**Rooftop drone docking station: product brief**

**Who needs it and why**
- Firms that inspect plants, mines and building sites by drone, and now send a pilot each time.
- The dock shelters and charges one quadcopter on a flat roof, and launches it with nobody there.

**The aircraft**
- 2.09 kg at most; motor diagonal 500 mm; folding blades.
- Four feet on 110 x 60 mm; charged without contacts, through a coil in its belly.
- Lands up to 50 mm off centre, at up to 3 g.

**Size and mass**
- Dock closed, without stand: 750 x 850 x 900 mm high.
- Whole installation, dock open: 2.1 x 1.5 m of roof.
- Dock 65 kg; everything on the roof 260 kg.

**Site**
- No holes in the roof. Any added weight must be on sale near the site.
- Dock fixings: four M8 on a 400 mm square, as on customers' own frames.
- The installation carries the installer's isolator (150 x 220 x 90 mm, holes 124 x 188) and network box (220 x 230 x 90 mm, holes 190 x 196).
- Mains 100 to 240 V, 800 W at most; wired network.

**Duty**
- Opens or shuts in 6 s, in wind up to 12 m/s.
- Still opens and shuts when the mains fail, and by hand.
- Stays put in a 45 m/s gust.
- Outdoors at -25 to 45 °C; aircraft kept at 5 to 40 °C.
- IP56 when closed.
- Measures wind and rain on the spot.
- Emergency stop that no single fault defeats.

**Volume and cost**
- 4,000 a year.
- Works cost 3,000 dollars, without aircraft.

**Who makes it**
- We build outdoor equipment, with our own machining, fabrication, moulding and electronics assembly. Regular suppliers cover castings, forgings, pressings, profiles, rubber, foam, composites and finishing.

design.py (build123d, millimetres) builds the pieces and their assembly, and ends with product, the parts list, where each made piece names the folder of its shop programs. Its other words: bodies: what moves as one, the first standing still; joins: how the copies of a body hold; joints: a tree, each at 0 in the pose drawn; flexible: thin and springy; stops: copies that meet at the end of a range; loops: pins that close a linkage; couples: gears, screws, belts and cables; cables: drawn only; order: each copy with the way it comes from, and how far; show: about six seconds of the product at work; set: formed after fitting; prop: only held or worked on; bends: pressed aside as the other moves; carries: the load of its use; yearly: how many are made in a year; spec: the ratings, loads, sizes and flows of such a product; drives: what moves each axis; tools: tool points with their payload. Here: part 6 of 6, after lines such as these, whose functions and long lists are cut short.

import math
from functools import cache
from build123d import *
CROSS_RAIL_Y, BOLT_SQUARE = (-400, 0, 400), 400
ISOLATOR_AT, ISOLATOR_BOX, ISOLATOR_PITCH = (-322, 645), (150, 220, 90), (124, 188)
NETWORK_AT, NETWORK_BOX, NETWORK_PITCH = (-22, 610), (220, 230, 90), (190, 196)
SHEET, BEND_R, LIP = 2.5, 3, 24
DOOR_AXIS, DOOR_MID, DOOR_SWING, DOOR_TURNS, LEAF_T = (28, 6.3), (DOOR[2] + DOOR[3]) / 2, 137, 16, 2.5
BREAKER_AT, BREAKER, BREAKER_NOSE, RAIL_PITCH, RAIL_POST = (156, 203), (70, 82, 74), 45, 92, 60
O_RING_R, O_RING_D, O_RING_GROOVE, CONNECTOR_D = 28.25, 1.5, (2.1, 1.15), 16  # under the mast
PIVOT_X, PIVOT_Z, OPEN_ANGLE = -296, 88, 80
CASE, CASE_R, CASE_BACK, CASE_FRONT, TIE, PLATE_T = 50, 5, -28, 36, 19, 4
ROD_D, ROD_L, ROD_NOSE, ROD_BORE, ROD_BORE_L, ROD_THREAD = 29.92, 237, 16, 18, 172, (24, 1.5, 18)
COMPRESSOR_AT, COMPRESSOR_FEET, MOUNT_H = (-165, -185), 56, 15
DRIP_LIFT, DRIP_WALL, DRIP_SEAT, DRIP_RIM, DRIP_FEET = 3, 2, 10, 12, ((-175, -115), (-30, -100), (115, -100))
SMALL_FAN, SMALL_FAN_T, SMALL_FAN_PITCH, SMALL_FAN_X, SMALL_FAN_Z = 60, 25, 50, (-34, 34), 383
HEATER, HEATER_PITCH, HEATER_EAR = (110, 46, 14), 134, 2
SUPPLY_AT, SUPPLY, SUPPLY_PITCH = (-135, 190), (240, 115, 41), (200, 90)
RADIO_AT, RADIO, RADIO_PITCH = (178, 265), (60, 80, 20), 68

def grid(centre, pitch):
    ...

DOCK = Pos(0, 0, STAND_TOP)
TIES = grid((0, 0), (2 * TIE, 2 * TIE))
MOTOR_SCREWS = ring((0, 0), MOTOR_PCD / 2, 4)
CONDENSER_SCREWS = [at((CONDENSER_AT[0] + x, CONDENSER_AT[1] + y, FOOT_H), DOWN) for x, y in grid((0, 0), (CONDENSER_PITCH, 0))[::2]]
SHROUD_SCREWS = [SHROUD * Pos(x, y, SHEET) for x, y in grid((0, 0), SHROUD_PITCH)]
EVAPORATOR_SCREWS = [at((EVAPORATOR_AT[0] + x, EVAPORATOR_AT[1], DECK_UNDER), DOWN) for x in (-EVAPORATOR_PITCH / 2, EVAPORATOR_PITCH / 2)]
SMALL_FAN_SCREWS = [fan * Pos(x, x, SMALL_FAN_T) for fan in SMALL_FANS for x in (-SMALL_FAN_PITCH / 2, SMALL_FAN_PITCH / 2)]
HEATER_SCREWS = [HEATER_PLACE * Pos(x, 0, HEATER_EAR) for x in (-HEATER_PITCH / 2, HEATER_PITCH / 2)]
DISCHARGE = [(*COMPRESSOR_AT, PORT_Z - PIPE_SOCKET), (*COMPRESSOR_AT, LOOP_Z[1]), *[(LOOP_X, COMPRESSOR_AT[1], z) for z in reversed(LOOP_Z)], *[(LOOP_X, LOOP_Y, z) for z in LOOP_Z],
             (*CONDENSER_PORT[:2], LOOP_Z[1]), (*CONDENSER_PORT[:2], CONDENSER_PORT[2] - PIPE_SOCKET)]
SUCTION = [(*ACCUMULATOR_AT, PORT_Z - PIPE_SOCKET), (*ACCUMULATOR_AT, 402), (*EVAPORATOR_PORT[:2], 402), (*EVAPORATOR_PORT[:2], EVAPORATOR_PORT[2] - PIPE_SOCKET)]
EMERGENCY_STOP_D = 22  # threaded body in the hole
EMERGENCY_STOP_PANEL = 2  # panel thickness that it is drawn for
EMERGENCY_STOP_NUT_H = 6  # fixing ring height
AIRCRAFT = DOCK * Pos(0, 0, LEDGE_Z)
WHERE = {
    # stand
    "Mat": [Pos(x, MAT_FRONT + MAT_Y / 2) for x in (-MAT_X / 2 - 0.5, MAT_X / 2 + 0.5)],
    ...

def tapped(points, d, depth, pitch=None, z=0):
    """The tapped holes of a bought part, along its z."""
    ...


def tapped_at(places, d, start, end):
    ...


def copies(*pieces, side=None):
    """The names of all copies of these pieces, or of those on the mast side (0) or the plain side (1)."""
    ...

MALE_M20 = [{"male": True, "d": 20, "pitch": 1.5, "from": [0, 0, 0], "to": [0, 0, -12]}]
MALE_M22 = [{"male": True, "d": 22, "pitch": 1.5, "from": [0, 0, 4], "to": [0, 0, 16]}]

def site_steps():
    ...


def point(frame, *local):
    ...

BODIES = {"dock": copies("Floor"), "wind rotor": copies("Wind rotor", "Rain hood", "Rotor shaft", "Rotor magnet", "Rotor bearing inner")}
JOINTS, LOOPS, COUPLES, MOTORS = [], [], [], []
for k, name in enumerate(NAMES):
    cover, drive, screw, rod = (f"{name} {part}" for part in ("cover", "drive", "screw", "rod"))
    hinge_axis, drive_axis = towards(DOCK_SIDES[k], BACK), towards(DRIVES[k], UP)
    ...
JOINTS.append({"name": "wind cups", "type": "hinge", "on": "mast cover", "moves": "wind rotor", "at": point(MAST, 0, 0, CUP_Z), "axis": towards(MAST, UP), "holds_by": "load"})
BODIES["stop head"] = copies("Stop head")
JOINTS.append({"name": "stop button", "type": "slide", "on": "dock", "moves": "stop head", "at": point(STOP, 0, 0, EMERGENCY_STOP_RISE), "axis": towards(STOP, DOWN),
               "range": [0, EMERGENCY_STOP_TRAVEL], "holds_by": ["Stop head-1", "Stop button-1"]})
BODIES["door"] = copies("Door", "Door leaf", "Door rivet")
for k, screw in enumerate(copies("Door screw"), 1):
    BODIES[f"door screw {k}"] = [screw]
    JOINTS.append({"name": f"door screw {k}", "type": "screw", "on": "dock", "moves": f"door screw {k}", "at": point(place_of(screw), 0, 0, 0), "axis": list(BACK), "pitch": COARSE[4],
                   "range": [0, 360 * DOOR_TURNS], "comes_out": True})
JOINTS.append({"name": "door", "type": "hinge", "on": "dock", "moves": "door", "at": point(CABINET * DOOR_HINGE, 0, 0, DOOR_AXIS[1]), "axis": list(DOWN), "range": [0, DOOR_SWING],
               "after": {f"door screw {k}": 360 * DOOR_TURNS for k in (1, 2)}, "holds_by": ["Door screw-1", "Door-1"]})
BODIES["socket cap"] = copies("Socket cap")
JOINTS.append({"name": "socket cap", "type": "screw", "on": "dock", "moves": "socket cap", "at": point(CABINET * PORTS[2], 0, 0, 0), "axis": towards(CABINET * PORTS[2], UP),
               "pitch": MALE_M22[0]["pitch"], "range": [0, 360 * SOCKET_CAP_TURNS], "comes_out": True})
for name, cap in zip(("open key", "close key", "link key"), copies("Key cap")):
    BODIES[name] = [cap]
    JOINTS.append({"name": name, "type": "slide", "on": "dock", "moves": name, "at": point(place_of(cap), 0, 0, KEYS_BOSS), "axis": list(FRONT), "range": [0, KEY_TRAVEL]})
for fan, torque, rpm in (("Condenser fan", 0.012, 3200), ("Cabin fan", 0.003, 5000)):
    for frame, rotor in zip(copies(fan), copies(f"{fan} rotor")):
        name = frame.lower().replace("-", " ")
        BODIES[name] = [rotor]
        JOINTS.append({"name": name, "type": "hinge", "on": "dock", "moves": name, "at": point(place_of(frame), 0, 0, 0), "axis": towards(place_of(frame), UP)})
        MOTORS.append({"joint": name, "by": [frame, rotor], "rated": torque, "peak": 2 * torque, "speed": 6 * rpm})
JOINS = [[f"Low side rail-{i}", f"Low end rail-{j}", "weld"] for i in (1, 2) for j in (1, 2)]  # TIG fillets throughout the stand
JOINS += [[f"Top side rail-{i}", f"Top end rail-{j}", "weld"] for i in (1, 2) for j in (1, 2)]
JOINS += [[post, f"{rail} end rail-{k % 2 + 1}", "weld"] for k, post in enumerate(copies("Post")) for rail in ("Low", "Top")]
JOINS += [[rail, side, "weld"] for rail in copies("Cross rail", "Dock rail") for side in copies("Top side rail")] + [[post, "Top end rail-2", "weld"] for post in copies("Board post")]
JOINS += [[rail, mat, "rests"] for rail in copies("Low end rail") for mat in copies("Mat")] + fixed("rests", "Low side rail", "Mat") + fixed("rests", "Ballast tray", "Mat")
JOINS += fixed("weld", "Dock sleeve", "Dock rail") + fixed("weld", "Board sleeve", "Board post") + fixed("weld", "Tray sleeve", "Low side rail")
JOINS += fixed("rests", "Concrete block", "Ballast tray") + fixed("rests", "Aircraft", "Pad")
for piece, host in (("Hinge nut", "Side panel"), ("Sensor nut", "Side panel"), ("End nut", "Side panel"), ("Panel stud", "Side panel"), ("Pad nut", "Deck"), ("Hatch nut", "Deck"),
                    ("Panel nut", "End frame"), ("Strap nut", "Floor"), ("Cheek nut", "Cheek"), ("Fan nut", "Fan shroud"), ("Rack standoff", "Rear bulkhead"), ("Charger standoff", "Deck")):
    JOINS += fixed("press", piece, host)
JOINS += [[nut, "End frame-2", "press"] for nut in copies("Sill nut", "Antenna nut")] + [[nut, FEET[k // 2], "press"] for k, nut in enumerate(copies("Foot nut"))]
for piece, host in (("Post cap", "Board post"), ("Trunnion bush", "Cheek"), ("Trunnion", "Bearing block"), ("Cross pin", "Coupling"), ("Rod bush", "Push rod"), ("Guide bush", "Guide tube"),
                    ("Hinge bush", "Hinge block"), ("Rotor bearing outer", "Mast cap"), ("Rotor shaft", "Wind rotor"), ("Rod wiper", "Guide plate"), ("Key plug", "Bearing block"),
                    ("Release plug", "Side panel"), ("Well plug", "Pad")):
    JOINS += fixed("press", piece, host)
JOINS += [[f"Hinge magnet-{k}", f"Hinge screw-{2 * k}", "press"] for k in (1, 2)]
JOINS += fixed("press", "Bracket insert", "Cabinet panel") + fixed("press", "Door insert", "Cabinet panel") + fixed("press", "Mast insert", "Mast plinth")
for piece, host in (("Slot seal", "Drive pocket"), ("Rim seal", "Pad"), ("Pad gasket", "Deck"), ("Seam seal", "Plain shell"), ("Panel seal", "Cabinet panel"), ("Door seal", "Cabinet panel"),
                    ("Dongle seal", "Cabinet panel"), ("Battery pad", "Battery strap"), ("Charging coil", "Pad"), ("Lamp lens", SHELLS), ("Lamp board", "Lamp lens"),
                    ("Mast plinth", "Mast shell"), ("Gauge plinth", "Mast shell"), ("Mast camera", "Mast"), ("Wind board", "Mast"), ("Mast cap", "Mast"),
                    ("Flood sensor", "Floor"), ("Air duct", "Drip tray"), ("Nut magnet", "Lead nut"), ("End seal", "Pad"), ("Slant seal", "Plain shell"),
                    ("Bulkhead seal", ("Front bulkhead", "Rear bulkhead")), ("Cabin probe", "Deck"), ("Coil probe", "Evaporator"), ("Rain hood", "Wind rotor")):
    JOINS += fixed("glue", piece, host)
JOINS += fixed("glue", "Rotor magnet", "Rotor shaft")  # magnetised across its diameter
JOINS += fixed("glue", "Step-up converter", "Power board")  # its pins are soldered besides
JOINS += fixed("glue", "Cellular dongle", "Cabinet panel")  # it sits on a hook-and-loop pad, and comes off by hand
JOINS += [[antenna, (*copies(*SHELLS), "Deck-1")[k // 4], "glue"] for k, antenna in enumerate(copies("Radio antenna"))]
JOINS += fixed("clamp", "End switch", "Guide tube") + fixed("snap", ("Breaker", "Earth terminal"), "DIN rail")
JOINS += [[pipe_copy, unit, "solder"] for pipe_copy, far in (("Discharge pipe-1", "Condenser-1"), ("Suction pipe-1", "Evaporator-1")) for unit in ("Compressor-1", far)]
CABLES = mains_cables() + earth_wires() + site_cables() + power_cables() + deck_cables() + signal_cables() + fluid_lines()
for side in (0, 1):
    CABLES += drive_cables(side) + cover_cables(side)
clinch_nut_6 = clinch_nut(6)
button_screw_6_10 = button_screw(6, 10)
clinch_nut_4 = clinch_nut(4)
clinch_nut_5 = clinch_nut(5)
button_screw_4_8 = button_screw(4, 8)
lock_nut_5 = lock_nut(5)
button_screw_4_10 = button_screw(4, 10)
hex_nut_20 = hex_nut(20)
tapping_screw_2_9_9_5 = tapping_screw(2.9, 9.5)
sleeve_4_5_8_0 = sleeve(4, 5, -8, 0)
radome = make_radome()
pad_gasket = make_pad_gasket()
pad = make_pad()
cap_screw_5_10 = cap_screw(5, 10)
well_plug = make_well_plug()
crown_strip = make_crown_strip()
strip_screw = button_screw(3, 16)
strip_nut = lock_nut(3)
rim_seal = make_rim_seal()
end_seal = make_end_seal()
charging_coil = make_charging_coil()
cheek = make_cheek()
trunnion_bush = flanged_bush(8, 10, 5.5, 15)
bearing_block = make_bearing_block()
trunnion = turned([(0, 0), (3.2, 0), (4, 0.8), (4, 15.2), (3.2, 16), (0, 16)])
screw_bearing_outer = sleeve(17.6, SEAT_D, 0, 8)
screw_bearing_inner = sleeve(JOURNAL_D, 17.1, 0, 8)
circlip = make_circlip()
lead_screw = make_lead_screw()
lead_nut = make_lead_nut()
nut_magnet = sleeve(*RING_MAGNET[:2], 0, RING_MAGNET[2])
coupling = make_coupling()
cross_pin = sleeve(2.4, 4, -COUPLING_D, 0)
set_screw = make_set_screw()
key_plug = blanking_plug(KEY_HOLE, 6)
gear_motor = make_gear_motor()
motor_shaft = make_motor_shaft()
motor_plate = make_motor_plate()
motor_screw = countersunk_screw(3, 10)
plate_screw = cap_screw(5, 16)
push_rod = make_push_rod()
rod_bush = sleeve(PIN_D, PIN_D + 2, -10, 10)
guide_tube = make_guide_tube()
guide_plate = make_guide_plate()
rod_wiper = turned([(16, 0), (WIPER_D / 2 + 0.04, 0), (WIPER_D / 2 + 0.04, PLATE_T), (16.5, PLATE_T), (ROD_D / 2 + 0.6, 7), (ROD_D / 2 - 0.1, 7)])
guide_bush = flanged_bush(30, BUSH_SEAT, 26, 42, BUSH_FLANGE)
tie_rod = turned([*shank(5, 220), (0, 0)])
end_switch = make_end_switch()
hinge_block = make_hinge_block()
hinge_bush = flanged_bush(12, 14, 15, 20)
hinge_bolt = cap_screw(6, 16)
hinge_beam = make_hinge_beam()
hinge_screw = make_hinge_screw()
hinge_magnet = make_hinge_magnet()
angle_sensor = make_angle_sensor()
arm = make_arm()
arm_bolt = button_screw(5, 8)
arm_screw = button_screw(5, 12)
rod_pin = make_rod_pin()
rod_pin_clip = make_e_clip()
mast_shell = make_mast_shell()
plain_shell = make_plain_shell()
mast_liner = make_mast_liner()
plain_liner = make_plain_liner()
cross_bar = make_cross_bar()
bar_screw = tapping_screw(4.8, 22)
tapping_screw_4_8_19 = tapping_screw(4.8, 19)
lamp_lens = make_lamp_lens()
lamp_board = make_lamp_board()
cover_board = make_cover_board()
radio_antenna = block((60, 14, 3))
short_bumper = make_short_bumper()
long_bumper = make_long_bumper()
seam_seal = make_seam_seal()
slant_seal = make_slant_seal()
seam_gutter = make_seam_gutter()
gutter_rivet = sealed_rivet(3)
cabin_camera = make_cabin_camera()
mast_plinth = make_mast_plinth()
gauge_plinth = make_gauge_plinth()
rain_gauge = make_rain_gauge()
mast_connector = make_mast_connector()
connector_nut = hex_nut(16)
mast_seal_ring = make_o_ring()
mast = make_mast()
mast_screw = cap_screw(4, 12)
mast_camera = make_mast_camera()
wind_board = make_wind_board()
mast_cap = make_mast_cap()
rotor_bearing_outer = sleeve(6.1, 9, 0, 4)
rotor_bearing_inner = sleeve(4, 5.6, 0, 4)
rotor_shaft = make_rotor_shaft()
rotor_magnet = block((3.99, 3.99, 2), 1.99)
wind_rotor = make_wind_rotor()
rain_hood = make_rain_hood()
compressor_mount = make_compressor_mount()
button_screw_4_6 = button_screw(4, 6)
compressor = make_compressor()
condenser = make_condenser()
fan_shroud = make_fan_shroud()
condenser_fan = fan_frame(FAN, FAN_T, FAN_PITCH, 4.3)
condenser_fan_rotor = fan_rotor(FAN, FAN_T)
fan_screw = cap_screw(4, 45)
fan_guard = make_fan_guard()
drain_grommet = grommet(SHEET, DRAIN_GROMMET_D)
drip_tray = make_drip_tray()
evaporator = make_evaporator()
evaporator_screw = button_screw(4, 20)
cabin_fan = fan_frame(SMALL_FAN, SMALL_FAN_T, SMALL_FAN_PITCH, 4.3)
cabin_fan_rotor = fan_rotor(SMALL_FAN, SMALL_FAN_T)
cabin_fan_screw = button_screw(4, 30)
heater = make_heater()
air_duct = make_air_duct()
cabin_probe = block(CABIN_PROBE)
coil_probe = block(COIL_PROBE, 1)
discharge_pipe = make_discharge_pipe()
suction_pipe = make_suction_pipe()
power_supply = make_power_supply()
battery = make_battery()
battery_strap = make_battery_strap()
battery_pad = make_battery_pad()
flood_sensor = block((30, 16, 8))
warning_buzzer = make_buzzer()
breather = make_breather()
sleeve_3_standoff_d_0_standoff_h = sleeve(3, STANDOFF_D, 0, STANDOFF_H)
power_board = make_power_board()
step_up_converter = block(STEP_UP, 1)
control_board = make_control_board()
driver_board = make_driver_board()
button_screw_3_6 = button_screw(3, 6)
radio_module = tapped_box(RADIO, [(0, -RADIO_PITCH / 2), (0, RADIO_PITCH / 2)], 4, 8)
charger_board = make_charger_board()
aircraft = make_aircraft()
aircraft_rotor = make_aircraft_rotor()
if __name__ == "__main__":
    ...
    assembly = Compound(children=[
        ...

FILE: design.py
        *[place * radome for place in WHERE["Radome"]],  # Radome
        *[place * tapping_screw_2_9_9_5 for place in WHERE["Radome screw"]],  # Radome screw
        *[place * pad_gasket for place in WHERE["Pad gasket"]],  # Pad gasket
        *[place * pad for place in WHERE["Pad"]],  # Pad
        *[place * cap_screw_5_10 for place in WHERE["Pad screw"]],  # Pad screw
        *[place * well_plug for place in WHERE["Well plug"]],  # Well plug
        *[place * crown_strip for place in WHERE["Crown strip"]],  # Crown strip
        *[place * strip_screw for place in WHERE["Strip screw"]],  # Strip screw
        *[place * strip_nut for place in WHERE["Strip nut"]],  # Strip nut
        *[place * rim_seal for place in WHERE["Rim seal"]],  # Rim seal
        *[place * end_seal for place in WHERE["End seal"]],  # End seal
        *[place * charging_coil for place in WHERE["Charging coil"]],  # Charging coil
        *[place * cheek for place in WHERE["Cheek"]],  # Cheek
        *[place * clinch_nut_6 for place in WHERE["Cheek nut"]],  # Cheek nut
        *[place * button_screw_6_10 for place in WHERE["Cheek screw"]],  # Cheek screw
        *[place * trunnion_bush for place in WHERE["Trunnion bush"]],  # Trunnion bush
        *[place * bearing_block for place in WHERE["Bearing block"]],  # Bearing block
        *[place * trunnion for place in WHERE["Trunnion"]],  # Trunnion
        *[place * screw_bearing_outer for place in WHERE["Screw bearing outer"]],  # Screw bearing outer
        *[place * screw_bearing_inner for place in WHERE["Screw bearing inner"]],  # Screw bearing inner
        *[place * circlip for place in WHERE["Circlip"]],  # Circlip
        *[place * lead_screw for place in WHERE["Lead screw"]],  # Lead screw
        *[place * lead_nut for place in WHERE["Lead nut"]],  # Lead nut
        *[place * nut_magnet for place in WHERE["Nut magnet"]],  # Nut magnet
        *[place * coupling for place in WHERE["Coupling"]],  # Coupling
        *[place * cross_pin for place in WHERE["Cross pin"]],  # Cross pin
        *[place * set_screw for place in WHERE["Set screw"]],  # Set screw
        *[place * key_plug for place in WHERE["Key plug"]],  # Key plug
        *[place * gear_motor for place in WHERE["Gear motor"]],  # Gear motor
        *[place * motor_shaft for place in WHERE["Motor shaft"]],  # Motor shaft
        *[place * motor_plate for place in WHERE["Motor plate"]],  # Motor plate
        *[place * motor_screw for place in WHERE["Motor screw"]],  # Motor screw
        *[place * plate_screw for place in WHERE["Plate screw"]],  # Plate screw
        *[place * push_rod for place in WHERE["Push rod"]],  # Push rod
        *[place * rod_bush for place in WHERE["Rod bush"]],  # Rod bush
        *[place * guide_tube for place in WHERE["Guide tube"]],  # Guide tube
        *[place * guide_plate for place in WHERE["Guide plate"]],  # Guide plate
        *[place * rod_wiper for place in WHERE["Rod wiper"]],  # Rod wiper
        *[place * guide_bush for place in WHERE["Guide bush"]],  # Guide bush
        *[place * tie_rod for place in WHERE["Tie rod"]],  # Tie rod
        *[place * lock_nut_5 for place in WHERE["Tie nut"]],  # Tie nut
        *[place * end_switch for place in WHERE["End switch"]],  # End switch
        *[place * hinge_block for place in WHERE["Hinge block"]],  # Hinge block
        *[place * hinge_bush for place in WHERE["Hinge bush"]],  # Hinge bush
        *[place * hinge_bolt for place in WHERE["Hinge bolt"]],  # Hinge bolt
        *[place * hinge_beam for place in WHERE["Hinge beam"]],  # Hinge beam
        *[place * hinge_screw for place in WHERE["Hinge screw"]],  # Hinge screw
        *[place * hinge_magnet for place in WHERE["Hinge magnet"]],  # Hinge magnet
        *[place * angle_sensor for place in WHERE["Angle sensor"]],  # Angle sensor
        *[place * button_screw_4_10 for place in WHERE["Sensor screw"]],  # Sensor screw
        *[place * arm for place in WHERE["Arm"]],  # Arm
        *[place * arm_bolt for place in WHERE["Arm bolt"]],  # Arm bolt
        *[place * arm_screw for place in WHERE["Arm screw"]],  # Arm screw
        *[place * rod_pin for place in WHERE["Rod pin"]],  # Rod pin
        *[place * rod_pin_clip for place in WHERE["Rod pin clip"]],  # Rod pin clip
        *[place * mast_shell for place in WHERE["Mast shell"]],  # Mast shell
        *[place * plain_shell for place in WHERE["Plain shell"]],  # Plain shell
        *[place * mast_liner for place in WHERE["Mast liner"]],  # Mast liner
        *[place * plain_liner for place in WHERE["Plain liner"]],  # Plain liner
        *[place * cross_bar for place in WHERE["Cross bar"]],  # Cross bar
        *[place * bar_screw for place in WHERE["Bar screw"]],  # Bar screw
        *[place * tapping_screw_4_8_19 for place in WHERE["Cover screw"]],  # Cover screw
        *[place * tapping_screw_4_8_19 for place in WHERE["Liner screw"]],  # Liner screw
        *[place * lamp_lens for place in WHERE["Lamp lens"]],  # Lamp lens
        *[place * lamp_board for place in WHERE["Lamp board"]],  # Lamp board
        *[place * cover_board for place in WHERE["Cover board"]],  # Cover board
        *[place * tapping_screw_2_9_9_5 for place in WHERE["Cover board screw"]],  # Cover board screw
        *[place * radio_antenna for place in WHERE["Radio antenna"]],  # Radio antenna
        *[place * short_bumper for place in WHERE["Short bumper"]],  # Short bumper
        *[place * long_bumper for place in WHERE["Long bumper"]],  # Long bumper
        *[place * tapping_screw_2_9_9_5 for place in WHERE["Short bumper screw"]],  # Short bumper screw
        *[place * tapping_screw_2_9_9_5 for place in WHERE["Long bumper screw"]],  # Long bumper screw
        *[place * seam_seal for place in WHERE["Seam seal"]],  # Seam seal
        *[place * slant_seal for place in WHERE["Slant seal"]],  # Slant seal
        *[place * seam_gutter for place in WHERE["Seam gutter"]],  # Seam gutter
        *[place * gutter_rivet for place in WHERE["Gutter rivet"]],  # Gutter rivet
        *[place * cabin_camera for place in WHERE["Cabin camera"]],  # Cabin camera
        *[place * tapping_screw_2_9_9_5 for place in WHERE["Camera screw"]],  # Camera screw
        *[place * mast_plinth for place in WHERE["Mast plinth"]],  # Mast plinth
        *[place * gauge_plinth for place in WHERE["Gauge plinth"]],  # Gauge plinth
        *[place * sleeve_4_5_8_0 for place in WHERE["Mast insert"]],  # Mast insert
        *[place * rain_gauge for place in WHERE["Rain gauge"]],  # Rain gauge
        *[place * tapping_screw_2_9_9_5 for place in WHERE["Gauge screw"]],  # Gauge screw
        *[place * mast_connector for place in WHERE["Mast connector"]],  # Mast connector
        *[place * connector_nut for place in WHERE["Connector nut"]],  # Connector nut
        *[place * mast_seal_ring for place in WHERE["Mast seal ring"]],  # Mast seal ring
        *[place * mast for place in WHERE["Mast"]],  # Mast
        *[place * mast_screw for place in WHERE["Mast screw"]],  # Mast screw
        *[place * mast_camera for place in WHERE["Mast camera"]],  # Mast camera
        *[place * wind_board for place in WHERE["Wind board"]],  # Wind board
        *[place * mast_cap for place in WHERE["Mast cap"]],  # Mast cap
        *[place * rotor_bearing_outer for place in WHERE["Rotor bearing outer"]],  # Rotor bearing outer
        *[place * rotor_bearing_inner for place in WHERE["Rotor bearing inner"]],  # Rotor bearing inner
        *[place * rotor_shaft for place in WHERE["Rotor shaft"]],  # Rotor shaft
        *[place * rotor_magnet for place in WHERE["Rotor magnet"]],  # Rotor magnet
        *[place * wind_rotor for place in WHERE["Wind rotor"]],  # Wind rotor
        *[place * rain_hood for place in WHERE["Rain hood"]],  # Rain hood
        *[place * compressor_mount for place in WHERE["Compressor mount"]],  # Compressor mount
        *[place * button_screw_4_6 for place in WHERE["Mount screw"]],  # Mount screw
        *[place * compressor for place in WHERE["Compressor"]],  # Compressor
        *[place * button_screw_4_6 for place in WHERE["Compressor screw"]],  # Compressor screw
        *[place * condenser for place in WHERE["Condenser"]],  # Condenser
        *[place * button_screw_4_10 for place in WHERE["Condenser screw"]],  # Condenser screw
        *[place * fan_shroud for place in WHERE["Fan shroud"]],  # Fan shroud
        *[place * clinch_nut_4 for place in WHERE["Fan nut"]],  # Fan nut
        *[place * button_screw_4_10 for place in WHERE["Shroud screw"]],  # Shroud screw
        *[place * condenser_fan for place in WHERE["Condenser fan"]],  # Condenser fan
        *[place * condenser_fan_rotor for place in WHERE["Condenser fan rotor"]],  # Condenser fan rotor
        *[place * fan_screw for place in WHERE["Fan screw"]],  # Fan screw
        *[place * fan_guard for place in WHERE["Fan guard"]],  # Fan guard
        *[place * drain_grommet for place in WHERE["Drain grommet"]],  # Drain grommet
        *[place * drip_tray for place in WHERE["Drip tray"]],  # Drip tray
        *[place * evaporator for place in WHERE["Evaporator"]],  # Evaporator
        *[place * evaporator_screw for place in WHERE["Evaporator screw"]],  # Evaporator screw
        *[place * cabin_fan for place in WHERE["Cabin fan"]],  # Cabin fan
        *[place * cabin_fan_rotor for place in WHERE["Cabin fan rotor"]],  # Cabin fan rotor
        *[place * cabin_fan_screw for place in WHERE["Cabin fan screw"]],  # Cabin fan screw
        *[place * heater for place in WHERE["Heater"]],  # Heater
        *[place * button_screw_4_10 for place in WHERE["Heater screw"]],  # Heater screw
        *[place * air_duct for place in WHERE["Air duct"]],  # Air duct
        *[place * cabin_probe for place in WHERE["Cabin probe"]],  # Cabin probe
        *[place * coil_probe for place in WHERE["Coil probe"]],  # Coil probe
        *[place * discharge_pipe for place in WHERE["Discharge pipe"]],  # Discharge pipe
        *[place * suction_pipe for place in WHERE["Suction pipe"]],  # Suction pipe
        *[place * power_supply for place in WHERE["Power supply"]],  # Power supply
        *[place * button_screw_4_6 for place in WHERE["Supply screw"]],  # Supply screw
        *[place * battery for place in WHERE["Battery"]],  # Battery
        *[place * battery_strap for place in WHERE["Battery strap"]],  # Battery strap
        *[place * battery_pad for place in WHERE["Battery pad"]],  # Battery pad
        *[place * clinch_nut_5 for place in WHERE["Strap nut"]],  # Strap nut
        *[place * cap_screw_5_10 for place in WHERE["Strap screw"]],  # Strap screw
        *[place * flood_sensor for place in WHERE["Flood sensor"]],  # Flood sensor
        *[place * warning_buzzer for place in WHERE["Warning buzzer"]],  # Warning buzzer
        *[place * hex_nut_20 for place in WHERE["Buzzer nut"]],  # Buzzer nut
        *[place * breather for place in WHERE["Breather"]],  # Breather
        *[place * hex_nut_20 for place in WHERE["Breather nut"]],  # Breather nut
        *[place * sleeve_3_standoff_d_0_standoff_h for place in WHERE["Rack standoff"]],  # Rack standoff
        *[place * power_board for place in WHERE["Power board"]],  # Power board
        *[place * step_up_converter for place in WHERE["Step-up converter"]],  # Step-up converter
        *[place * control_board for place in WHERE["Control board"]],  # Control board
        *[place * driver_board for place in WHERE["Driver board"]],  # Driver board
        *[place * button_screw_3_6 for place in WHERE["Rack screw"]],  # Rack screw
        *[place * radio_module for place in WHERE["Radio module"]],  # Radio module
        *[place * button_screw_4_8 for place in WHERE["Radio screw"]],  # Radio screw
        *[place * sleeve_3_standoff_d_0_standoff_h for place in WHERE["Charger standoff"]],  # Charger standoff
        *[place * charger_board for place in WHERE["Charger board"]],  # Charger board
        *[place * button_screw_3_6 for place in WHERE["Charger screw"]],  # Charger screw
        *[place * aircraft for place in WHERE["Aircraft"]],  # Aircraft
        *[place * aircraft_rotor for place in WHERE["Aircraft rotor"]],  # Aircraft rotor
    ])

product = {
    "name": "Rooftop drone dock",
    "yearly": 4000,
    "pieces": {
        # stand
        "Mat": {"bought": "rubber roof mat 3 x 4 ft, 6 mm, diamond tread", "finish": "#26272b rubber", "material": "rubber", "grams": 7500},
        "Low end rail": {"folder": "low_end_rail", "material": "aluminium 6063-T6", "finish": "aluminium"},
        "Low side rail": {"folder": "low_side_rail", "material": "aluminium 6063-T6", "finish": "aluminium"},
        "Post": {"folder": "post", "material": "aluminium 6063-T6", "finish": "aluminium"},
        "Top end rail": {"folder": "top_end_rail", "material": "aluminium 6063-T6", "finish": "aluminium"},
        "Top side rail": {"folder": "top_side_rail", "material": "aluminium 6063-T6", "finish": "aluminium"},
        "Cross rail": {"folder": "cross_rail", "material": "aluminium 6063-T6", "finish": "aluminium"},
        "Dock rail": {"folder": "dock_rail", "material": "aluminium 6063-T6", "finish": "aluminium"},
        "Board post": {"folder": "board_post", "material": "aluminium 6063-T6", "finish": "aluminium"},
        "Dock sleeve": {"folder": "dock_sleeve", "material": "aluminium 6063-T6", "finish": "aluminium"},
        "Board sleeve": {"folder": "board_sleeve", "material": "aluminium 6063-T6", "finish": "aluminium"},
        "Tray sleeve": {"folder": "tray_sleeve", "material": "aluminium 6063-T6", "finish": "aluminium"},
        "Post cap": {"bought": "ribbed tube plug 40 x 40", "finish": "black plastic", "material": "pe", "grams": 8},
        "Equipment board": {"folder": "equipment_board", "material": "aluminium 5052-H32", "finish": "#a9adb5 paint"},
        "Board bolt": {"bought": "ISO4017 M8x55", "finish": "stainless steel"},
        "Board nut": {"bought": "ISO7040 M8", "finish": "stainless steel"},
        "Earth bolt": {"bought": "ISO4017 M8x20", "finish": "stainless steel"},
        "Earth bolt nut": {"bought": "ISO4032 M8", "finish": "stainless steel"},
        "Site isolator": {"bought": "outdoor isolator 2-pole 16 A with 40 kA surge device, side handle", "finish": "dark grey paint", "material": "steel", "grams": 2200, "threads": tapped(grid((0, 0), ISOLATOR_PITCH), 6, 12)},
        "Network box": {"bought": "outdoor network junction box 220 x 230 x 90", "finish": "grey plastic", "material": "pc", "grams": 1400, "threads": tapped(grid((0, 0), NETWORK_PITCH), 6, 12)},
        "Box screw": {"bought": "ISO7380 M6x12", "finish": "stainless steel"},
        "Ballast tray": {"folder": "ballast_tray", "material": "aluminium 5052-H32", "finish": "aluminium"},
        "Tray bolt": {"bought": "ISO4017 M8x90", "finish": "stainless steel"},
        "Tray nut": {"bought": "ISO7040 M8", "finish": "stainless steel"},
        "Concrete block": {"bought": "concrete masonry unit 8 x 8 x 16 in, two cores", "finish": "#a3a398 paint", "material": "concrete", "grams": 17000},
        "Dock bolt": {"bought": "ISO4017 M8x40", "finish": "stainless steel"},
        "Dock washer": {"bought": "ISO7089 M8", "finish": "stainless steel"},
        "Dock nut": {"bought": "ISO7040 M8", "finish": "stainless steel"},
        # chassis
        "Floor": {"folder": "floor", "material": "aluminium 5052-H32", "finish": "#c9c6c1 paint"},
        "Left foot": {"folder": "left_foot", "material": "mild steel S235", "finish": "black paint"},
        "Right foot": {"folder": "right_foot", "material": "mild steel S235", "finish": "black paint"},
        "Foot nut": {"bought": "CLINCH M6"},
        "Foot screw": {"bought": "ISO7380 M6x10", "finish": "stainless steel"},
        "Front bulkhead": {"folder": "front_bulkhead", "material": "aluminium 5052-H32", "finish": "aluminium"},
        "Rear bulkhead": {"folder": "rear_bulkhead", "material": "aluminium 5052-H32", "finish": "aluminium"},
        "Bulkhead seal": {"folder": "bulkhead_seal", "material": "foam", "finish": "black foam"},
        "Front grommet": {"bought": "rubber grommet for a 25 mm hole, 25 x 19, 3 mm panel", "finish": "black rubber", "material": "rubber", "grams": 3, "flexible": True},
        "Rear grommet": {"bought": "rubber grommet for a 25 mm hole, 25 x 19, 3 mm panel", "finish": "black rubber", "material": "rubber", "grams": 3, "flexible": True},
        "Floor rivet": {"bought": "closed-end blind rivet 4 x 11, dome head, aluminium, ISO 15975", "finish": "aluminium", "material": "aluminium", "grams": 0.7, "set": True},
        "Side panel": {"folder": "side_panel", "material": "aluminium 5052-H32", "finish": "#c9c6c1 paint"},
        "Hinge nut": {"bought": "CLINCH M6"},
        "Sensor nut": {"bought": "CLINCH M4"},
        "End nut": {"bought": "CLINCH M4"},
        "Drive pocket": {"folder": "drive_pocket", "material": "ASA", "finish": "#c9c6c1 plastic"},
        "Pocket rivet": {"bought": "closed-end blind rivet 4 x 11, dome head, aluminium, ISO 15975", "finish": "aluminium", "material": "aluminium", "grams": 0.7, "set": True},
        "Slot seal": {"folder": "slot_seal", "material": "rubber EPDM", "finish": "black rubber"},
        "Harness socket": {"bought": "sealed hybrid panel socket, 6 poles of 3 A and one 6 GHz coax, M20", "finish": "black plastic", "material": "pa6", "grams": 30, "threads": MALE_M20 + MALE_M22},
        "Harness nut": {"bought": "panel lock nut M20 x 1.5", "finish": "black plastic", "material": "pa6", "grams": 3, "threads": tapped([(0, 0)], 20, 5, 1.5)},
        "Harness plug": {"bought": "sealed hybrid plug, 6 poles and one coax, angled, with coupling ring and cable gland", "finish": "black plastic", "material": "pa6", "grams": 32, "threads": tapped([(0, 0)], 22, 10, 1.5, 6)},
        "Side rivet": {"bought": "closed-end blind rivet 4 x 11, dome head, aluminium, ISO 15975", "finish": "aluminium", "material": "aluminium", "grams": 0.7, "set": True},
        "Release plug": {"bought": "rubber blanking plug for a 7 mm hole", "finish": "black rubber", "material": "rubber", "grams": 0.5},
        "Deck": {"folder": "deck", "material": "aluminium 5052-H32", "finish": "aluminium"},
        "Deck rivet": {"bought": "closed-end blind rivet 4 x 11, dome head, aluminium, ISO 15975", "finish": "aluminium", "material": "aluminium", "grams": 0.7, "set": True},
        "Pad nut": {"bought": "CLINCH M5"},

        "Deck grommet": {"bought": "rubber grommet for a 25 mm hole, 25 x 19, 3 mm panel", "finish": "black rubber", "material": "rubber", "grams": 3, "flexible": True},
        "Pipe grommet": {"bought": "rubber bushing for an 18 mm hole, with bores for pipe and capillary", "finish": "black rubber", "material": "rubber", "grams": 2},
        "Hatch nut": {"bought": "CLINCH M4"},
        "Hatch": {"folder": "hatch", "material": "aluminium 5052-H32", "finish": "aluminium"},
        "Hatch screw": {"bought": "ISO7380 M4x8", "finish": "stainless steel"},
        "End frame": {"folder": "end_frame", "material": "aluminium 5052-H32", "finish": "#c9c6c1 paint"},
        "Panel nut": {"bought": "CLINCH M4"},
        "Antenna nut": {"bought": "CLINCH M4"},
        "Sill nut": {"bought": "CLINCH M4"},
        "End screw": {"bought": "ISO7380 M4x8", "finish": "stainless steel"},
        "Earth screw": {"bought": "ISO7380 M5x20", "finish": "stainless steel"},
        "Earth nut": {"bought": "ISO4032 M5", "finish": "stainless steel"},
        "Earth lug": {"bought": "ring terminal M5, upright barrel, 2.5 mm2", "finish": "tin", "material": "copper", "grams": 1},
        "Earth lock nut": {"bought": "ISO7040 M5", "finish": "stainless steel"},
        "Panel stud": {"bought": "STUD M5x12"},
        "Panel lug": {"bought": "ring terminal M5, upright barrel, 2.5 mm2", "finish": "tin", "material": "copper", "grams": 1},
        "Panel lug nut": {"bought": "ISO7040 M5", "finish": "stainless steel"},
        # vent end
        "Vent panel": {"folder": "vent_panel", "material": "ASA", "finish": "#3a3d42 plastic"},
        "Narrow mesh": {"folder": "narrow_mesh", "material": "stainless steel 304", "finish": "black paint"},
        "Wide mesh": {"folder": "wide_mesh", "material": "stainless steel 304", "finish": "black paint"},
        "Vent screw": {"bought": "ISO7380 M4x10", "finish": "stainless steel"},
        # cabinet end
        "Cabinet panel": {"folder": "cabinet_panel", "material": "PC-ABS V0", "finish": "#3a3d42 plastic"},
        "Panel seal": {"folder": "panel_seal", "material": "foam", "finish": "black foam"},
        "Door seal": {"folder": "door_seal", "material": "foam", "finish": "black foam"},
        "Dongle seal": {"folder": "dongle_seal", "material": "foam", "finish": "black foam"},
        "Lead grommet": {"bought": "rubber grommet for a 9 mm hole, 9 x 3, 3.5 mm panel", "finish": "black rubber", "material": "rubber", "grams": 0.5, "flexible": True},
        "Cabinet screw": {"bought": "ISO7380 M4x10", "finish": "stainless steel"},
        "Mains socket": {"bought": "sealed circular mains socket, 3-pole, 250 V 16 A, M20", "finish": "black plastic", "material": "pa6", "grams": 28, "threads": MALE_M20 + MALE_M22},
        "Network socket": {"bought": "sealed RJ45 panel socket, gigabit with 10 kA surge protection, M20", "finish": "black plastic", "material": "pa6", "grams": 24, "threads": MALE_M20 + MALE_M22},
        "Spare socket": {"bought": "sealed RJ45 panel socket, gigabit with 10 kA surge protection, M20", "finish": "black plastic", "material": "pa6", "grams": 24, "threads": MALE_M20 + MALE_M22},
        "Socket cap": {"bought": "screw-on sealing cap with gasket for a circular panel socket, IP67, M22 x 1.5", "finish": "black plastic", "material": "pa6", "grams": 4, "threads": tapped([(0, 0)], 22, 10, 1.5, 6)},
        "Cable plug": {"bought": "sealed circular plug, angled, with coupling ring and cable gland", "finish": "black plastic", "material": "pa6", "grams": 30, "threads": tapped([(0, 0)], 22, 10, 1.5, 6)},
        "Socket nut": {"bought": "panel lock nut M20 x 1.5", "finish": "black plastic", "material": "pa6", "grams": 3, "threads": tapped([(0, 0)], 20, 5, 1.5)},
        "Stop button": {"bought": "emergency stop button 22 mm, 40 mm head, twist release, 2 NC", "finish": "black plastic", "material": "pa6", "grams": 14, "threads": [{"male": True, "d": EMERGENCY_STOP_D, "pitch": 1.5, "from": [0, 0, -13], "to": [0, 0, -0.5]}]},
        "Stop head": {"bought": "emergency stop button 22 mm, 40 mm head, twist release, 2 NC", "finish": "red plastic", "material": "pa6", "grams": 14},
        "Stop nut": {"bought": "emergency stop button 22 mm, 40 mm head, twist release, 2 NC", "finish": "grey plastic", "material": "pa6", "grams": 4, "threads": tapped([(0, 0)], EMERGENCY_STOP_D, -EMERGENCY_STOP_NUT_H, 1.5, -EMERGENCY_STOP_PANEL)},
        "Stop contacts": {"bought": "emergency stop button 22 mm, 40 mm head, twist release, 2 NC", "finish": "grey plastic", "material": "pa6", "grams": 28},
        "Rail post": {"bought": "hexagon standoff M4 x 60, brass", "finish": "brass", "material": "brass", "grams": 19, "threads": tapped([(0, 0)], 4, -10) + tapped([(0, 0)], 4, 10, z=-RAIL_POST)},
        "Post screw": {"bought": "ISO7380 M4x10", "finish": "stainless steel"},
        "DIN rail": {"bought": "top-hat rail 35 x 7.5, EN 60715, 106 long", "finish": "zinc steel", "material": "zinc steel", "grams": 35},
        "Rail screw": {"bought": "ISO7380 M4x8", "finish": "stainless steel"},
        "Breaker": {"bought": "two-pole circuit breaker 230 V C10 with 20 kA surge arrester, for DIN rail, DIN 43880", "finish": "white plastic", "material": "pa6", "grams": 420},
        "Earth terminal": {"bought": "earth terminal block 2.5 mm2 for DIN rail, bonded to the rail by its foot", "finish": "#9ab81e plastic", "material": "pa6", "grams": 12},
        "Key cap": {"folder": "key_cap", "material": "PC-ABS V0", "finish": "grey plastic"},
        "Keys board": {"folder": "keys_board", "material": "FR4", "finish": "green"},
        "Keys screw": {"bought": "TAPPING 2.9x9.5", "finish": "stainless steel"},
        "Door": {"folder": "door", "material": "PC-ABS V0", "finish": "#3a3d42 plastic"},
        "Door hinge": {"bought": "offset hinge 96 mm, polyamide with stainless pin", "finish": "black plastic", "material": "pa6", "grams": 6},
        "Door leaf": {"bought": "offset hinge 96 mm, polyamide with stainless pin", "finish": "black plastic", "material": "pa6", "grams": 5},
        "Door rivet": {"bought": "closed-end blind rivet 4 x 11, dome head, aluminium, ISO 15975", "finish": "aluminium", "material": "aluminium", "grams": 0.7, "set": True},
        "Door hinge screw": {"bought": "TAPPING 2.9x9.5", "finish": "stainless steel"},
        "Door insert": {"bought": "INSERT M4x8"},
        "Door screw": {"bought": "ISO7380 M4x10", "finish": "stainless steel"},
        "Cellular dongle": {"bought": "4G cellular dongle, USB, 5 V 2 W", "finish": "black plastic", "material": "abs", "grams": 20},
        "Dongle cover": {"folder": "dongle_cover", "material": "PC-ABS V0", "finish": "#3a3d42 plastic"},
        "Dongle screw": {"bought": "TAPPING 2.9x9.5", "finish": "stainless steel"},
        "Antenna bracket": {"folder": "antenna_bracket", "material": "ASA", "finish": "#3a3d42 plastic"},
        "Bracket insert": {"bought": "INSERT M4x8"},
        "Bracket screw": {"bought": "ISO4762 M4x25", "finish": "stainless steel"},
        "Disc antenna": {"bought": "multi-band GNSS patch antenna 120 mm with amplifier, 3.3 V, potted to IP67", "finish": "green", "material": "FR4", "grams": 260},
        "Radome": {"folder": "radome", "material": "ASA", "finish": "#c9c6c1 plastic"},
        "Radome screw": {"bought": "TAPPING 2.9x9.5", "finish": "stainless steel"},
        # pad
        "Pad gasket": {"folder": "pad_gasket", "material": "foam", "finish": "black foam"},
        "Pad": {"folder": "pad", "material": "PC-ABS", "finish": "#474b53 plastic"},
        "Pad screw": {"bought": "ISO4762 M5x10", "finish": "stainless steel"},
        "Well plug": {"bought": "tapered rubber plug 17 x 10", "finish": "#474b53 rubber", "material": "rubber", "grams": 2.5},
        "Crown strip": {"folder": "crown_strip", "material": "TPU", "finish": "#2a2c31 plastic"},
        "Strip screw": {"bought": "ISO7380 M3x16", "finish": "stainless steel"},
        "Strip nut": {"bought": "ISO10511 M3", "finish": "stainless steel"},
        "Rim seal": {"folder": "rim_seal", "material": "foam", "finish": "black foam"},
        "End seal": {"folder": "end_seal", "material": "foam", "finish": "black foam"},
        "Charging coil": {"bought": "wireless power transmitter coil, litz wire on ferrite, with its tuning capacitor, 300 W", "finish": "copper", "material": "copper", "grams": 520},
        # cover drives
        "Cheek": {"folder": "cheek", "material": "mild steel S235", "finish": "zinc steel"},
        "Cheek nut": {"bought": "CLINCH M6"},
        "Cheek screw": {"bought": "ISO7380 M6x10", "finish": "stainless steel"},
        "Trunnion bush": {"bought": "flanged plain bush 8 x 10 x 5.5, flange 15, plastic", "finish": "dark grey plastic", "material": "filled pa6 with solid lubricant", "grams": 0.4},
        "Bearing block": {"folder": "bearing_block", "material": "aluminium 6061-T6", "finish": "aluminium", "threads": tapped(TIES, 5, 15, z=CASE_BACK) + tapped(TIES, 5, -15, z=CASE_FRONT)},
        "Trunnion": {"bought": "ISO2338 8x16", "finish": "stainless steel"},
        "Screw bearing outer": {"bought": "BEARING 6001"},
        "Screw bearing inner": {"bought": "BEARING 6001"},
        "Circlip": {"bought": "bore circlip DIN 472 28 x 1.2, groove 29.4 x 1.3", "finish": "blackened steel", "material": "spring steel", "grams": 2, "flexible": True},
        "Lead screw": {"bought": "lead screw Tr16x3 with bronze nut, journal machined", "finish": "steel", "material": "steel C45", "grams": 290},
        "Lead nut": {"bought": "lead screw Tr16x3 with bronze nut, journal machined", "finish": "bronze", "material": "phosphor bronze", "grams": 150, "threads": [{"male": True, "d": ROD_THREAD[0], "pitch": ROD_THREAD[1], "from": [0, 0, 0], "to": [0, 0, 15]}]},
        "Nut magnet": {"bought": "ring magnet 32 x 27 x 4, bonded NdFeB, magnetised along its axis", "finish": "black paint", "material": "steel", "grams": 6},
        "Coupling": {"folder": "coupling", "material": "stainless steel 303", "finish": "stainless steel"},
        "Cross pin": {"bought": "slotted spring pin ISO 8752 4 x 18, heavy duty, 11.24 kN", "finish": "blackened steel", "material": "spring steel", "grams": 1},
        "Set screw": {"bought": "ISO4026 M4x6"},
        "Key plug": {"bought": "rubber blanking plug for a 6 mm hole", "finish": "black rubber", "material": "rubber", "grams": 0.4},
        "Gear motor": {"bought": "brushless planetary gear motor 42 mm, 48 V 100 W, 5:1, 680 rpm, 1.25 N m, Hall sensors, IP65, hexagon socket in the rotor's end", "finish": "black paint", "material": "steel", "grams": 860, "threads": tapped(MOTOR_SCREWS, 3, -8)},
        "Motor shaft": {"bought": "brushless planetary gear motor 42 mm, 48 V 100 W, 5:1, 680 rpm, 1.25 N m, Hall sensors, IP65, hexagon socket in the rotor's end", "finish": "steel", "material": "steel C45", "grams": 16},
        "Motor plate": {"folder": "motor_plate", "material": "aluminium 5052-H32", "finish": "aluminium"},
        "Motor screw": {"bought": "ISO10642 M3x10", "finish": "stainless steel"},
        "Plate screw": {"bought": "ISO4762 M5x16", "finish": "stainless steel"},
        "Push rod": {"folder": "push_rod", "material": "aluminium 6061-T6", "finish": "black anodised", "threads": tapped([(0, 0)], ROD_THREAD[0], ROD_THREAD[2], ROD_THREAD[1])},
        "Rod bush": {"bought": "wrapped plain bush 10 x 12 x 20, PTFE-lined", "finish": "bronze", "material": "bronze", "grams": 5},
        "Guide tube": {"folder": "guide_tube", "material": "aluminium 6063-T6", "finish": "aluminium"},
        "Guide plate": {"folder": "guide_plate", "material": "aluminium 5052-H32", "finish": "aluminium"},
        "Rod wiper": {"bought": "press-in rod wiper 30 x 38 x 4/7, NBR", "finish": "black rubber", "material": "rubber", "grams": 4},
        "Guide bush": {"bought": "flanged wrapped bush 30 x 34 x 26, flange 42, bronze-backed PTFE", "finish": "bronze", "material": "bronze", "grams": 48},
        "Tie rod": {"bought": "ROD M5x220", "finish": "stainless steel"},
        "Tie nut": {"bought": "ISO7040 M5", "finish": "stainless steel"},
        "End switch": {"bought": "reed end switch with band clamp for a 40 mm tube, 24 V 0.1 A", "finish": "black plastic", "material": "pa6", "grams": 6},
        # hinges
        "Hinge block": {"folder": "hinge_block", "material": "aluminium 6063-T6", "finish": "black anodised"},
        "Hinge bush": {"bought": "flanged plain bush 12 x 14 x 15, flange 20, plastic", "finish": "dark grey plastic", "material": "filled pa6 with solid lubricant", "grams": 1.1},
        "Hinge bolt": {"bought": "ISO4762 M6x16", "finish": "stainless steel"},
        "Hinge beam": {"folder": "hinge_beam", "material": "aluminium 6063-T6", "finish": "black anodised"},
        "Hinge screw": {"bought": "shoulder screw 12 x 40, M10, ISO 7379, stainless A2", "finish": "stainless steel", "material": "stainless steel 304", "grams": 58, "threads": [{"male": True, "d": 10, "pitch": 1.5, "from": [0, 0, -3], "to": [0, 0, -16]}]},
        "Hinge magnet": {"bought": "diametric magnet in a ribbed push-in plug for a 6 mm hexagon socket", "finish": "black plastic", "material": "pa6", "grams": 1},
        "Angle sensor": {"bought": "absolute magnetic angle sensor, sealed, 3.3 V", "finish": "black plastic", "material": "pa6", "grams": 14},
        "Sensor screw": {"bought": "ISO7380 M4x10", "finish": "stainless steel"},
        "Arm": {"folder": "arm", "material": "mild steel S235", "finish": "black paint"},
        "Arm bolt": {"bought": "ISO7380 M5x8", "finish": "stainless steel"},
        "Arm screw": {"bought": "ISO7380 M5x12", "finish": "stainless steel"},
        "Rod pin": {"folder": "rod_pin", "material": "stainless steel 303", "finish": "stainless steel"},
        "Rod pin clip": {"bought": "DIN6799 8", "finish": "stainless steel"},
        # covers
        "Mast shell": {"folder": "mast_shell", "material": "ASA", "finish": "#c9c6c1 plastic"},
        "Plain shell": {"folder": "plain_shell", "material": "ASA", "finish": "#c9c6c1 plastic"},
        "Mast liner": {"folder": "mast_liner", "material": "PP", "finish": "#1f2228 plastic"},
        "Plain liner": {"folder": "plain_liner", "material": "PP", "finish": "#1f2228 plastic"},
        "Cross bar": {"folder": "cross_bar", "material": "aluminium 6061-T6", "finish": "aluminium"},
        "Bar screw": {"bought": "TAPPING 4.8x22", "finish": "stainless steel"},
        "Cover screw": {"bought": "TAPPING 4.8x19", "finish": "stainless steel"},
        "Liner screw": {"bought": "TAPPING 4.8x19", "finish": "stainless steel"},
        "Lamp lens": {"folder": "lamp_lens", "material": "PC", "finish": "#8a8156 plastic"},
        "Lamp board": {"folder": "lamp_board", "material": "FR4", "finish": "green"},
        "Cover board": {"folder": "cover_board", "material": "FR4", "finish": "green"},
        "Cover board screw": {"bought": "TAPPING 2.9x9.5", "finish": "stainless steel"},
        "Radio antenna": {"bought": "printed antenna 2.4 / 5.2 / 5.8 GHz with coax lead, adhesive", "finish": "black plastic", "material": "FR4", "grams": 8},
        "Short bumper": {"folder": "short_bumper", "material": "TPU", "finish": "#2a2c31 plastic"},
        "Long bumper": {"folder": "long_bumper", "material": "TPU", "finish": "#b9bcc4 plastic"},
        "Short bumper screw": {"bought": "TAPPING 2.9x9.5", "finish": "stainless steel"},
        "Long bumper screw": {"bought": "TAPPING 2.9x9.5", "finish": "stainless steel"},
        "Seam seal": {"folder": "seam_seal", "material": "foam", "finish": "black foam"},
        "Slant seal": {"folder": "slant_seal", "material": "foam", "finish": "black foam"},
        "Seam gutter": {"folder": "seam_gutter", "material": "PVC", "finish": "#2a2c31 plastic"},
        "Gutter rivet": {"bought": "closed-end blind rivet 4 x 9.5, dome head, aluminium, ISO 15975", "finish": "aluminium", "material": "aluminium", "grams": 0.6, "set": True},
        "Cabin camera": {"bought": "camera 1080p, 151 degrees, with white lamp, 12 V 3 W", "finish": "black plastic", "material": "abs", "grams": 70},
        "Camera screw": {"bought": "TAPPING 2.9x9.5", "finish": "stainless steel"},
        # weather mast
        "Mast plinth": {"folder": "mast_plinth", "material": "ASA", "finish": "#c9c6c1 plastic"},
        "Gauge plinth": {"folder": "gauge_plinth", "material": "ASA", "finish": "#c9c6c1 plastic"},
        "Mast insert": {"bought": "INSERT M4x8"},
        "Rain gauge": {"bought": "piezo rain gauge, heated, 140 mm, with its O-ring, 12 V 5 W", "finish": "#d6d4d0 plastic", "material": "pc", "grams": 210},
        "Gauge screw": {"bought": "TAPPING 2.9x9.5", "finish": "stainless steel"},
        "Mast connector": {"bought": "sealed 8-pole connector pair: panel socket M16 and cable plug", "finish": "black plastic", "material": "pa6", "grams": 12, "threads": [{"male": True, "d": CONNECTOR_D, "pitch": 1.5, "from": [0, 0, 0], "to": [0, 0, -9]}]},
        "Connector nut": {"bought": "panel lock nut M16 x 1.5", "finish": "black plastic", "material": "pa6", "grams": 2, "threads": tapped([(0, 0)], CONNECTOR_D, 4, 1.5)},
        "Mast seal ring": {"bought": "ORING 55x1.5", "finish": "black rubber", "material": "rubber EPDM"},
        "Mast": {"folder": "mast", "material": "ASA", "finish": "#c9c6c1 plastic"},
        "Mast screw": {"bought": "ISO4762 M4x12", "finish": "stainless steel"},
        "Mast camera": {"bought": "camera 1080p, 151 degrees, with white lamp, sealed, 12 V 3 W", "finish": "dark grey plastic", "material": "abs", "grams": 16},
        "Wind board": {"folder": "wind_board", "material": "FR4", "finish": "green"},
        "Mast cap": {"folder": "mast_cap", "material": "ASA", "finish": "#c9c6c1 plastic"},
        "Rotor bearing outer": {"bought": "BEARING 684"},
        "Rotor bearing inner": {"bought": "BEARING 684"},
        "Rotor shaft": {"folder": "rotor_shaft", "material": "stainless steel 303", "finish": "stainless steel"},
        "Rotor magnet": {"bought": "MAGNET 4x2"},
        "Wind rotor": {"folder": "wind_rotor", "material": "ASA", "finish": "#c9c6c1 plastic"},
        "Rain hood": {"folder": "rain_hood", "material": "ASA", "finish": "#c9c6c1 plastic"},
        # climate
        "Compressor mount": {"bought": "rubber buffer mount 15 x 15 M4, two tapped holes", "finish": "black rubber", "material": "rubber", "grams": 7, "threads": tapped([(0, 0)], 4, 4.5) + tapped([(0, 0)], 4, -4.5, z=MOUNT_H)},
        "Mount screw": {"bought": "ISO7380 M4x6", "finish": "stainless steel"},
        "Compressor": {"bought": "miniature rotary compressor with RS-485 inverter and service valve, R134a, 48 V 250 W", "finish": "black paint", "material": "steel", "grams": 2900},
        "Compressor screw": {"bought": "ISO7380 M4x6", "finish": "stainless steel"},
        "Condenser": {"bought": "finned tube condenser 290 x 240 with filter drier", "finish": "#44464a paint", "material": "copper", "grams": 2300, "threads": tapped_at(CONDENSER_SCREWS + SHROUD_SCREWS, 4, SHEET, 12)},
        "Condenser screw": {"bought": "ISO7380 M4x10", "finish": "stainless steel"},
        "Fan shroud": {"folder": "fan_shroud", "material": "aluminium 5052-H32", "finish": "black paint"},
        "Fan nut": {"bought": "CLINCH M4"},
        "Shroud screw": {"bought": "ISO7380 M4x10", "finish": "stainless steel"},
        "Condenser fan": {"bought": "axial fan 120 x 120 x 38 with brushless motor, 48 V 7 W, 185 m3/h, IP68, sealed plug", "finish": "black plastic", "material": "pbt", "grams": 180},
        "Condenser fan rotor": {"bought": "axial fan 120 x 120 x 38 with brushless motor, 48 V 7 W, 185 m3/h, IP68, sealed plug", "finish": "dark grey plastic", "material": "pbt", "grams": 124},
        "Fan screw": {"bought": "ISO4762 M4x45", "finish": "stainless steel"},
        "Fan guard": {"bought": "wire finger guard for a 120 mm fan", "finish": "black paint", "material": "zinc steel", "grams": 35},
        "Drain grommet": {"bought": "rubber grommet for a 14 mm hole, 14 x 8, 3 mm panel", "finish": "black rubber", "material": "rubber", "grams": 1, "flexible": True},
        "Drip tray": {"folder": "drip_tray", "material": "ABS", "finish": "white plastic"},
        "Evaporator": {"bought": "finned tube evaporator 150 x 64 with capillary", "finish": "aluminium", "material": "copper", "grams": 750, "threads": tapped_at(EVAPORATOR_SCREWS, 4, SHEET + DRIP_SEAT, 24) + tapped_at(SMALL_FAN_SCREWS, 4, SMALL_FAN_T, SMALL_FAN_T + 8) + tapped_at(HEATER_SCREWS, 4, HEATER_EAR, 12)},
        "Evaporator screw": {"bought": "ISO7380 M4x20", "finish": "stainless steel"},
        "Cabin fan": {"bought": "axial fan 60 x 60 x 25 with brushless motor, 48 V 5 W, 65 m3/h, 135 Pa", "finish": "black plastic", "material": "pbt", "grams": 38},
        "Cabin fan rotor": {"bought": "axial fan 60 x 60 x 25 with brushless motor, 48 V 5 W, 65 m3/h, 135 Pa", "finish": "dark grey plastic", "material": "pbt", "grams": 24},
        "Cabin fan screw": {"bought": "ISO7380 M4x30", "finish": "stainless steel"},
        "Heater": {"bought": "PTC air heater 48 V 200 W with thermostat and thermal fuse", "finish": "aluminium", "material": "aluminium", "grams": 130},
        "Heater screw": {"bought": "ISO7380 M4x10", "finish": "stainless steel"},
        "Air duct": {"folder": "air_duct", "material": "foam", "finish": "black foam"},
        "Cabin probe": {"bought": "temperature and humidity probe with membrane cap, I2C, 3.3 V, adhesive", "finish": "white plastic", "material": "abs", "grams": 6},
        "Coil probe": {"bought": "NTC surface probe 10 k, sealed, adhesive", "finish": "black plastic", "material": "abs", "grams": 2},
        "Discharge pipe": {"folder": "discharge_pipe", "material": "copper", "finish": "copper"},
        "Suction pipe": {"folder": "suction_pipe", "material": "copper", "finish": "copper"},
        # electrics
        "Power supply": {"bought": "fanless power supply, cooled through its base, 100-240 V in, 48 V 1000 W, 21 A, 96%, 240 x 115 x 41", "finish": "aluminium", "material": "aluminium", "grams": 1740, "threads": tapped(grid((0, 0), SUPPLY_PITCH), 4, 4.5)},
        "Supply screw": {"bought": "ISO7380 M4x6", "finish": "stainless steel"},
        "Battery": {"bought": "sealed lead-acid battery 12 V 12 Ah, 151 x 98 x 95", "finish": "black plastic", "material": "abs", "grams": 3800},
        "Battery strap": {"folder": "battery_strap", "material": "aluminium 5052-H32", "finish": "black paint"},
        "Battery pad": {"folder": "battery_pad", "material": "foam", "finish": "black foam"},
        "Strap nut": {"bought": "CLINCH M5"},
        "Strap screw": {"bought": "ISO4762 M5x10", "finish": "stainless steel"},
        "Flood sensor": {"bought": "flood sensor, electrode pair, adhesive, 3.3 V", "finish": "black plastic", "material": "abs", "grams": 10},
        "Warning buzzer": {"bought": "sealed panel buzzer 12 V 30 mA, 95 dB, M20", "finish": "black plastic", "material": "abs", "grams": 14, "threads": MALE_M20},
        "Buzzer nut": {"bought": "panel lock nut M20 x 1.5", "finish": "black plastic", "material": "pa6", "grams": 3, "threads": tapped([(0, 0)], 20, 5, 1.5)},
        "Breather": {"bought": "screw-in vent with ePTFE membrane and O-ring, IP68, M20 x 1.5", "finish": "black plastic", "material": "pa6", "grams": 6, "threads": MALE_M20},
        "Breather nut": {"bought": "panel lock nut M20 x 1.5", "finish": "black plastic", "material": "pa6", "grams": 3, "threads": tapped([(0, 0)], 20, 5, 1.5)},
        "Rack standoff": {"bought": "STANDOFF M3x8"},
        "Power board": {"folder": "power_board", "material": "FR4", "finish": "green"},
        "Step-up converter": {"bought": "step-up converter module, 9-16 V in, 48 V 250 W out, 61 x 58 x 13", "finish": "aluminium", "material": "aluminium", "grams": 120},
        "Control board": {"folder": "control_board", "material": "FR4", "finish": "green"},
        "Driver board": {"folder": "driver_board", "material": "FR4", "finish": "green"},
        "Rack screw": {"bought": "ISO7380 M3x6", "finish": "stainless steel"},
        "Radio module": {"bought": "video link radio, RTK receiver and network computer module, 12 V 15 W", "finish": "aluminium", "material": "aluminium", "grams": 240, "threads": tapped([(0, -RADIO_PITCH / 2), (0, RADIO_PITCH / 2)], 4, 8)},
        "Radio screw": {"bought": "ISO7380 M4x8", "finish": "stainless steel"},
        "Charger standoff": {"bought": "STANDOFF M3x8"},
        "Charger board": {"folder": "charger_board", "material": "FR4", "finish": "green"},
        "Charger screw": {"bought": "ISO7380 M3x6", "finish": "stainless steel"},
        # what the dock holds
        "Aircraft": {"bought": "quadcopter, 500 mm diagonal", "finish": "#b9bcc4 plastic", "material": "pc", "grams": 1530, "prop": True},
        "Aircraft rotor": {"bought": "quadcopter, 500 mm diagonal", "finish": "black plastic", "material": "pa6", "grams": 80, "prop": True},
    },
    "bodies": BODIES,
    "joins": JOINS,
    "joints": JOINTS,
    "stops": [{"joint": "door", "at": DOOR_SWING, "between": ["Door leaf-1", "Door hinge-1"]}],
    "loops": LOOPS,
    "couples": COUPLES,
    "bends": [["Rim seal-1", "Mast liner-1"], ["Rim seal-2", "Plain liner-1"], *[[lip, f"Push rod-{k // 2 + 1}"] for k, lip in enumerate(copies("Slot seal"))]],
    "drives": MOTORS,
    "tools": [{"on": "Pad-1", "at": point(AIRCRAFT, 0, 0, 0), "payload_kg": 2.09}],
    "carries": [{"on": ["Pad-1"], "newtons": 62}],  # the aircraft at its greatest mass, landing at 3 g
    # hot: the heater's fins, with the cabin fans running.
    "spec": {"grams": 232000, "volts": 230, "watts": 800, "ip": 56, "hot": {"Heater-1": 80}, "mates": [["Dock rail-1", f"holes {BOLT_SQUARE}"]],
             "flows": [{"of": "R134a", "bar": bar, "in": point(DOCK, *line[0][:2], line[0][2] + 3), "out": point(DOCK, *line[-1][:2], line[-1][2] + 3), "bore": 4}
                       for line, bar in ((DISCHARGE, 18), (SUCTION, 6))]},
    "cables": CABLES,
    "order": site_steps(),
    "show": [
        {"move": {"mast cover": OPEN_ANGLE, "plain cover": OPEN_ANGLE}, "seconds": 3},
        {"move": {"wind cups": 1080, "condenser fan 1": 1800, "condenser fan 2": 1800, "cabin fan 1": 1800, "cabin fan 2": 1800}, "seconds": 1.5, "steady": True},
        {"move": {"mast cover": 0, "plain cover": 0}, "seconds": 3},
    ],
}
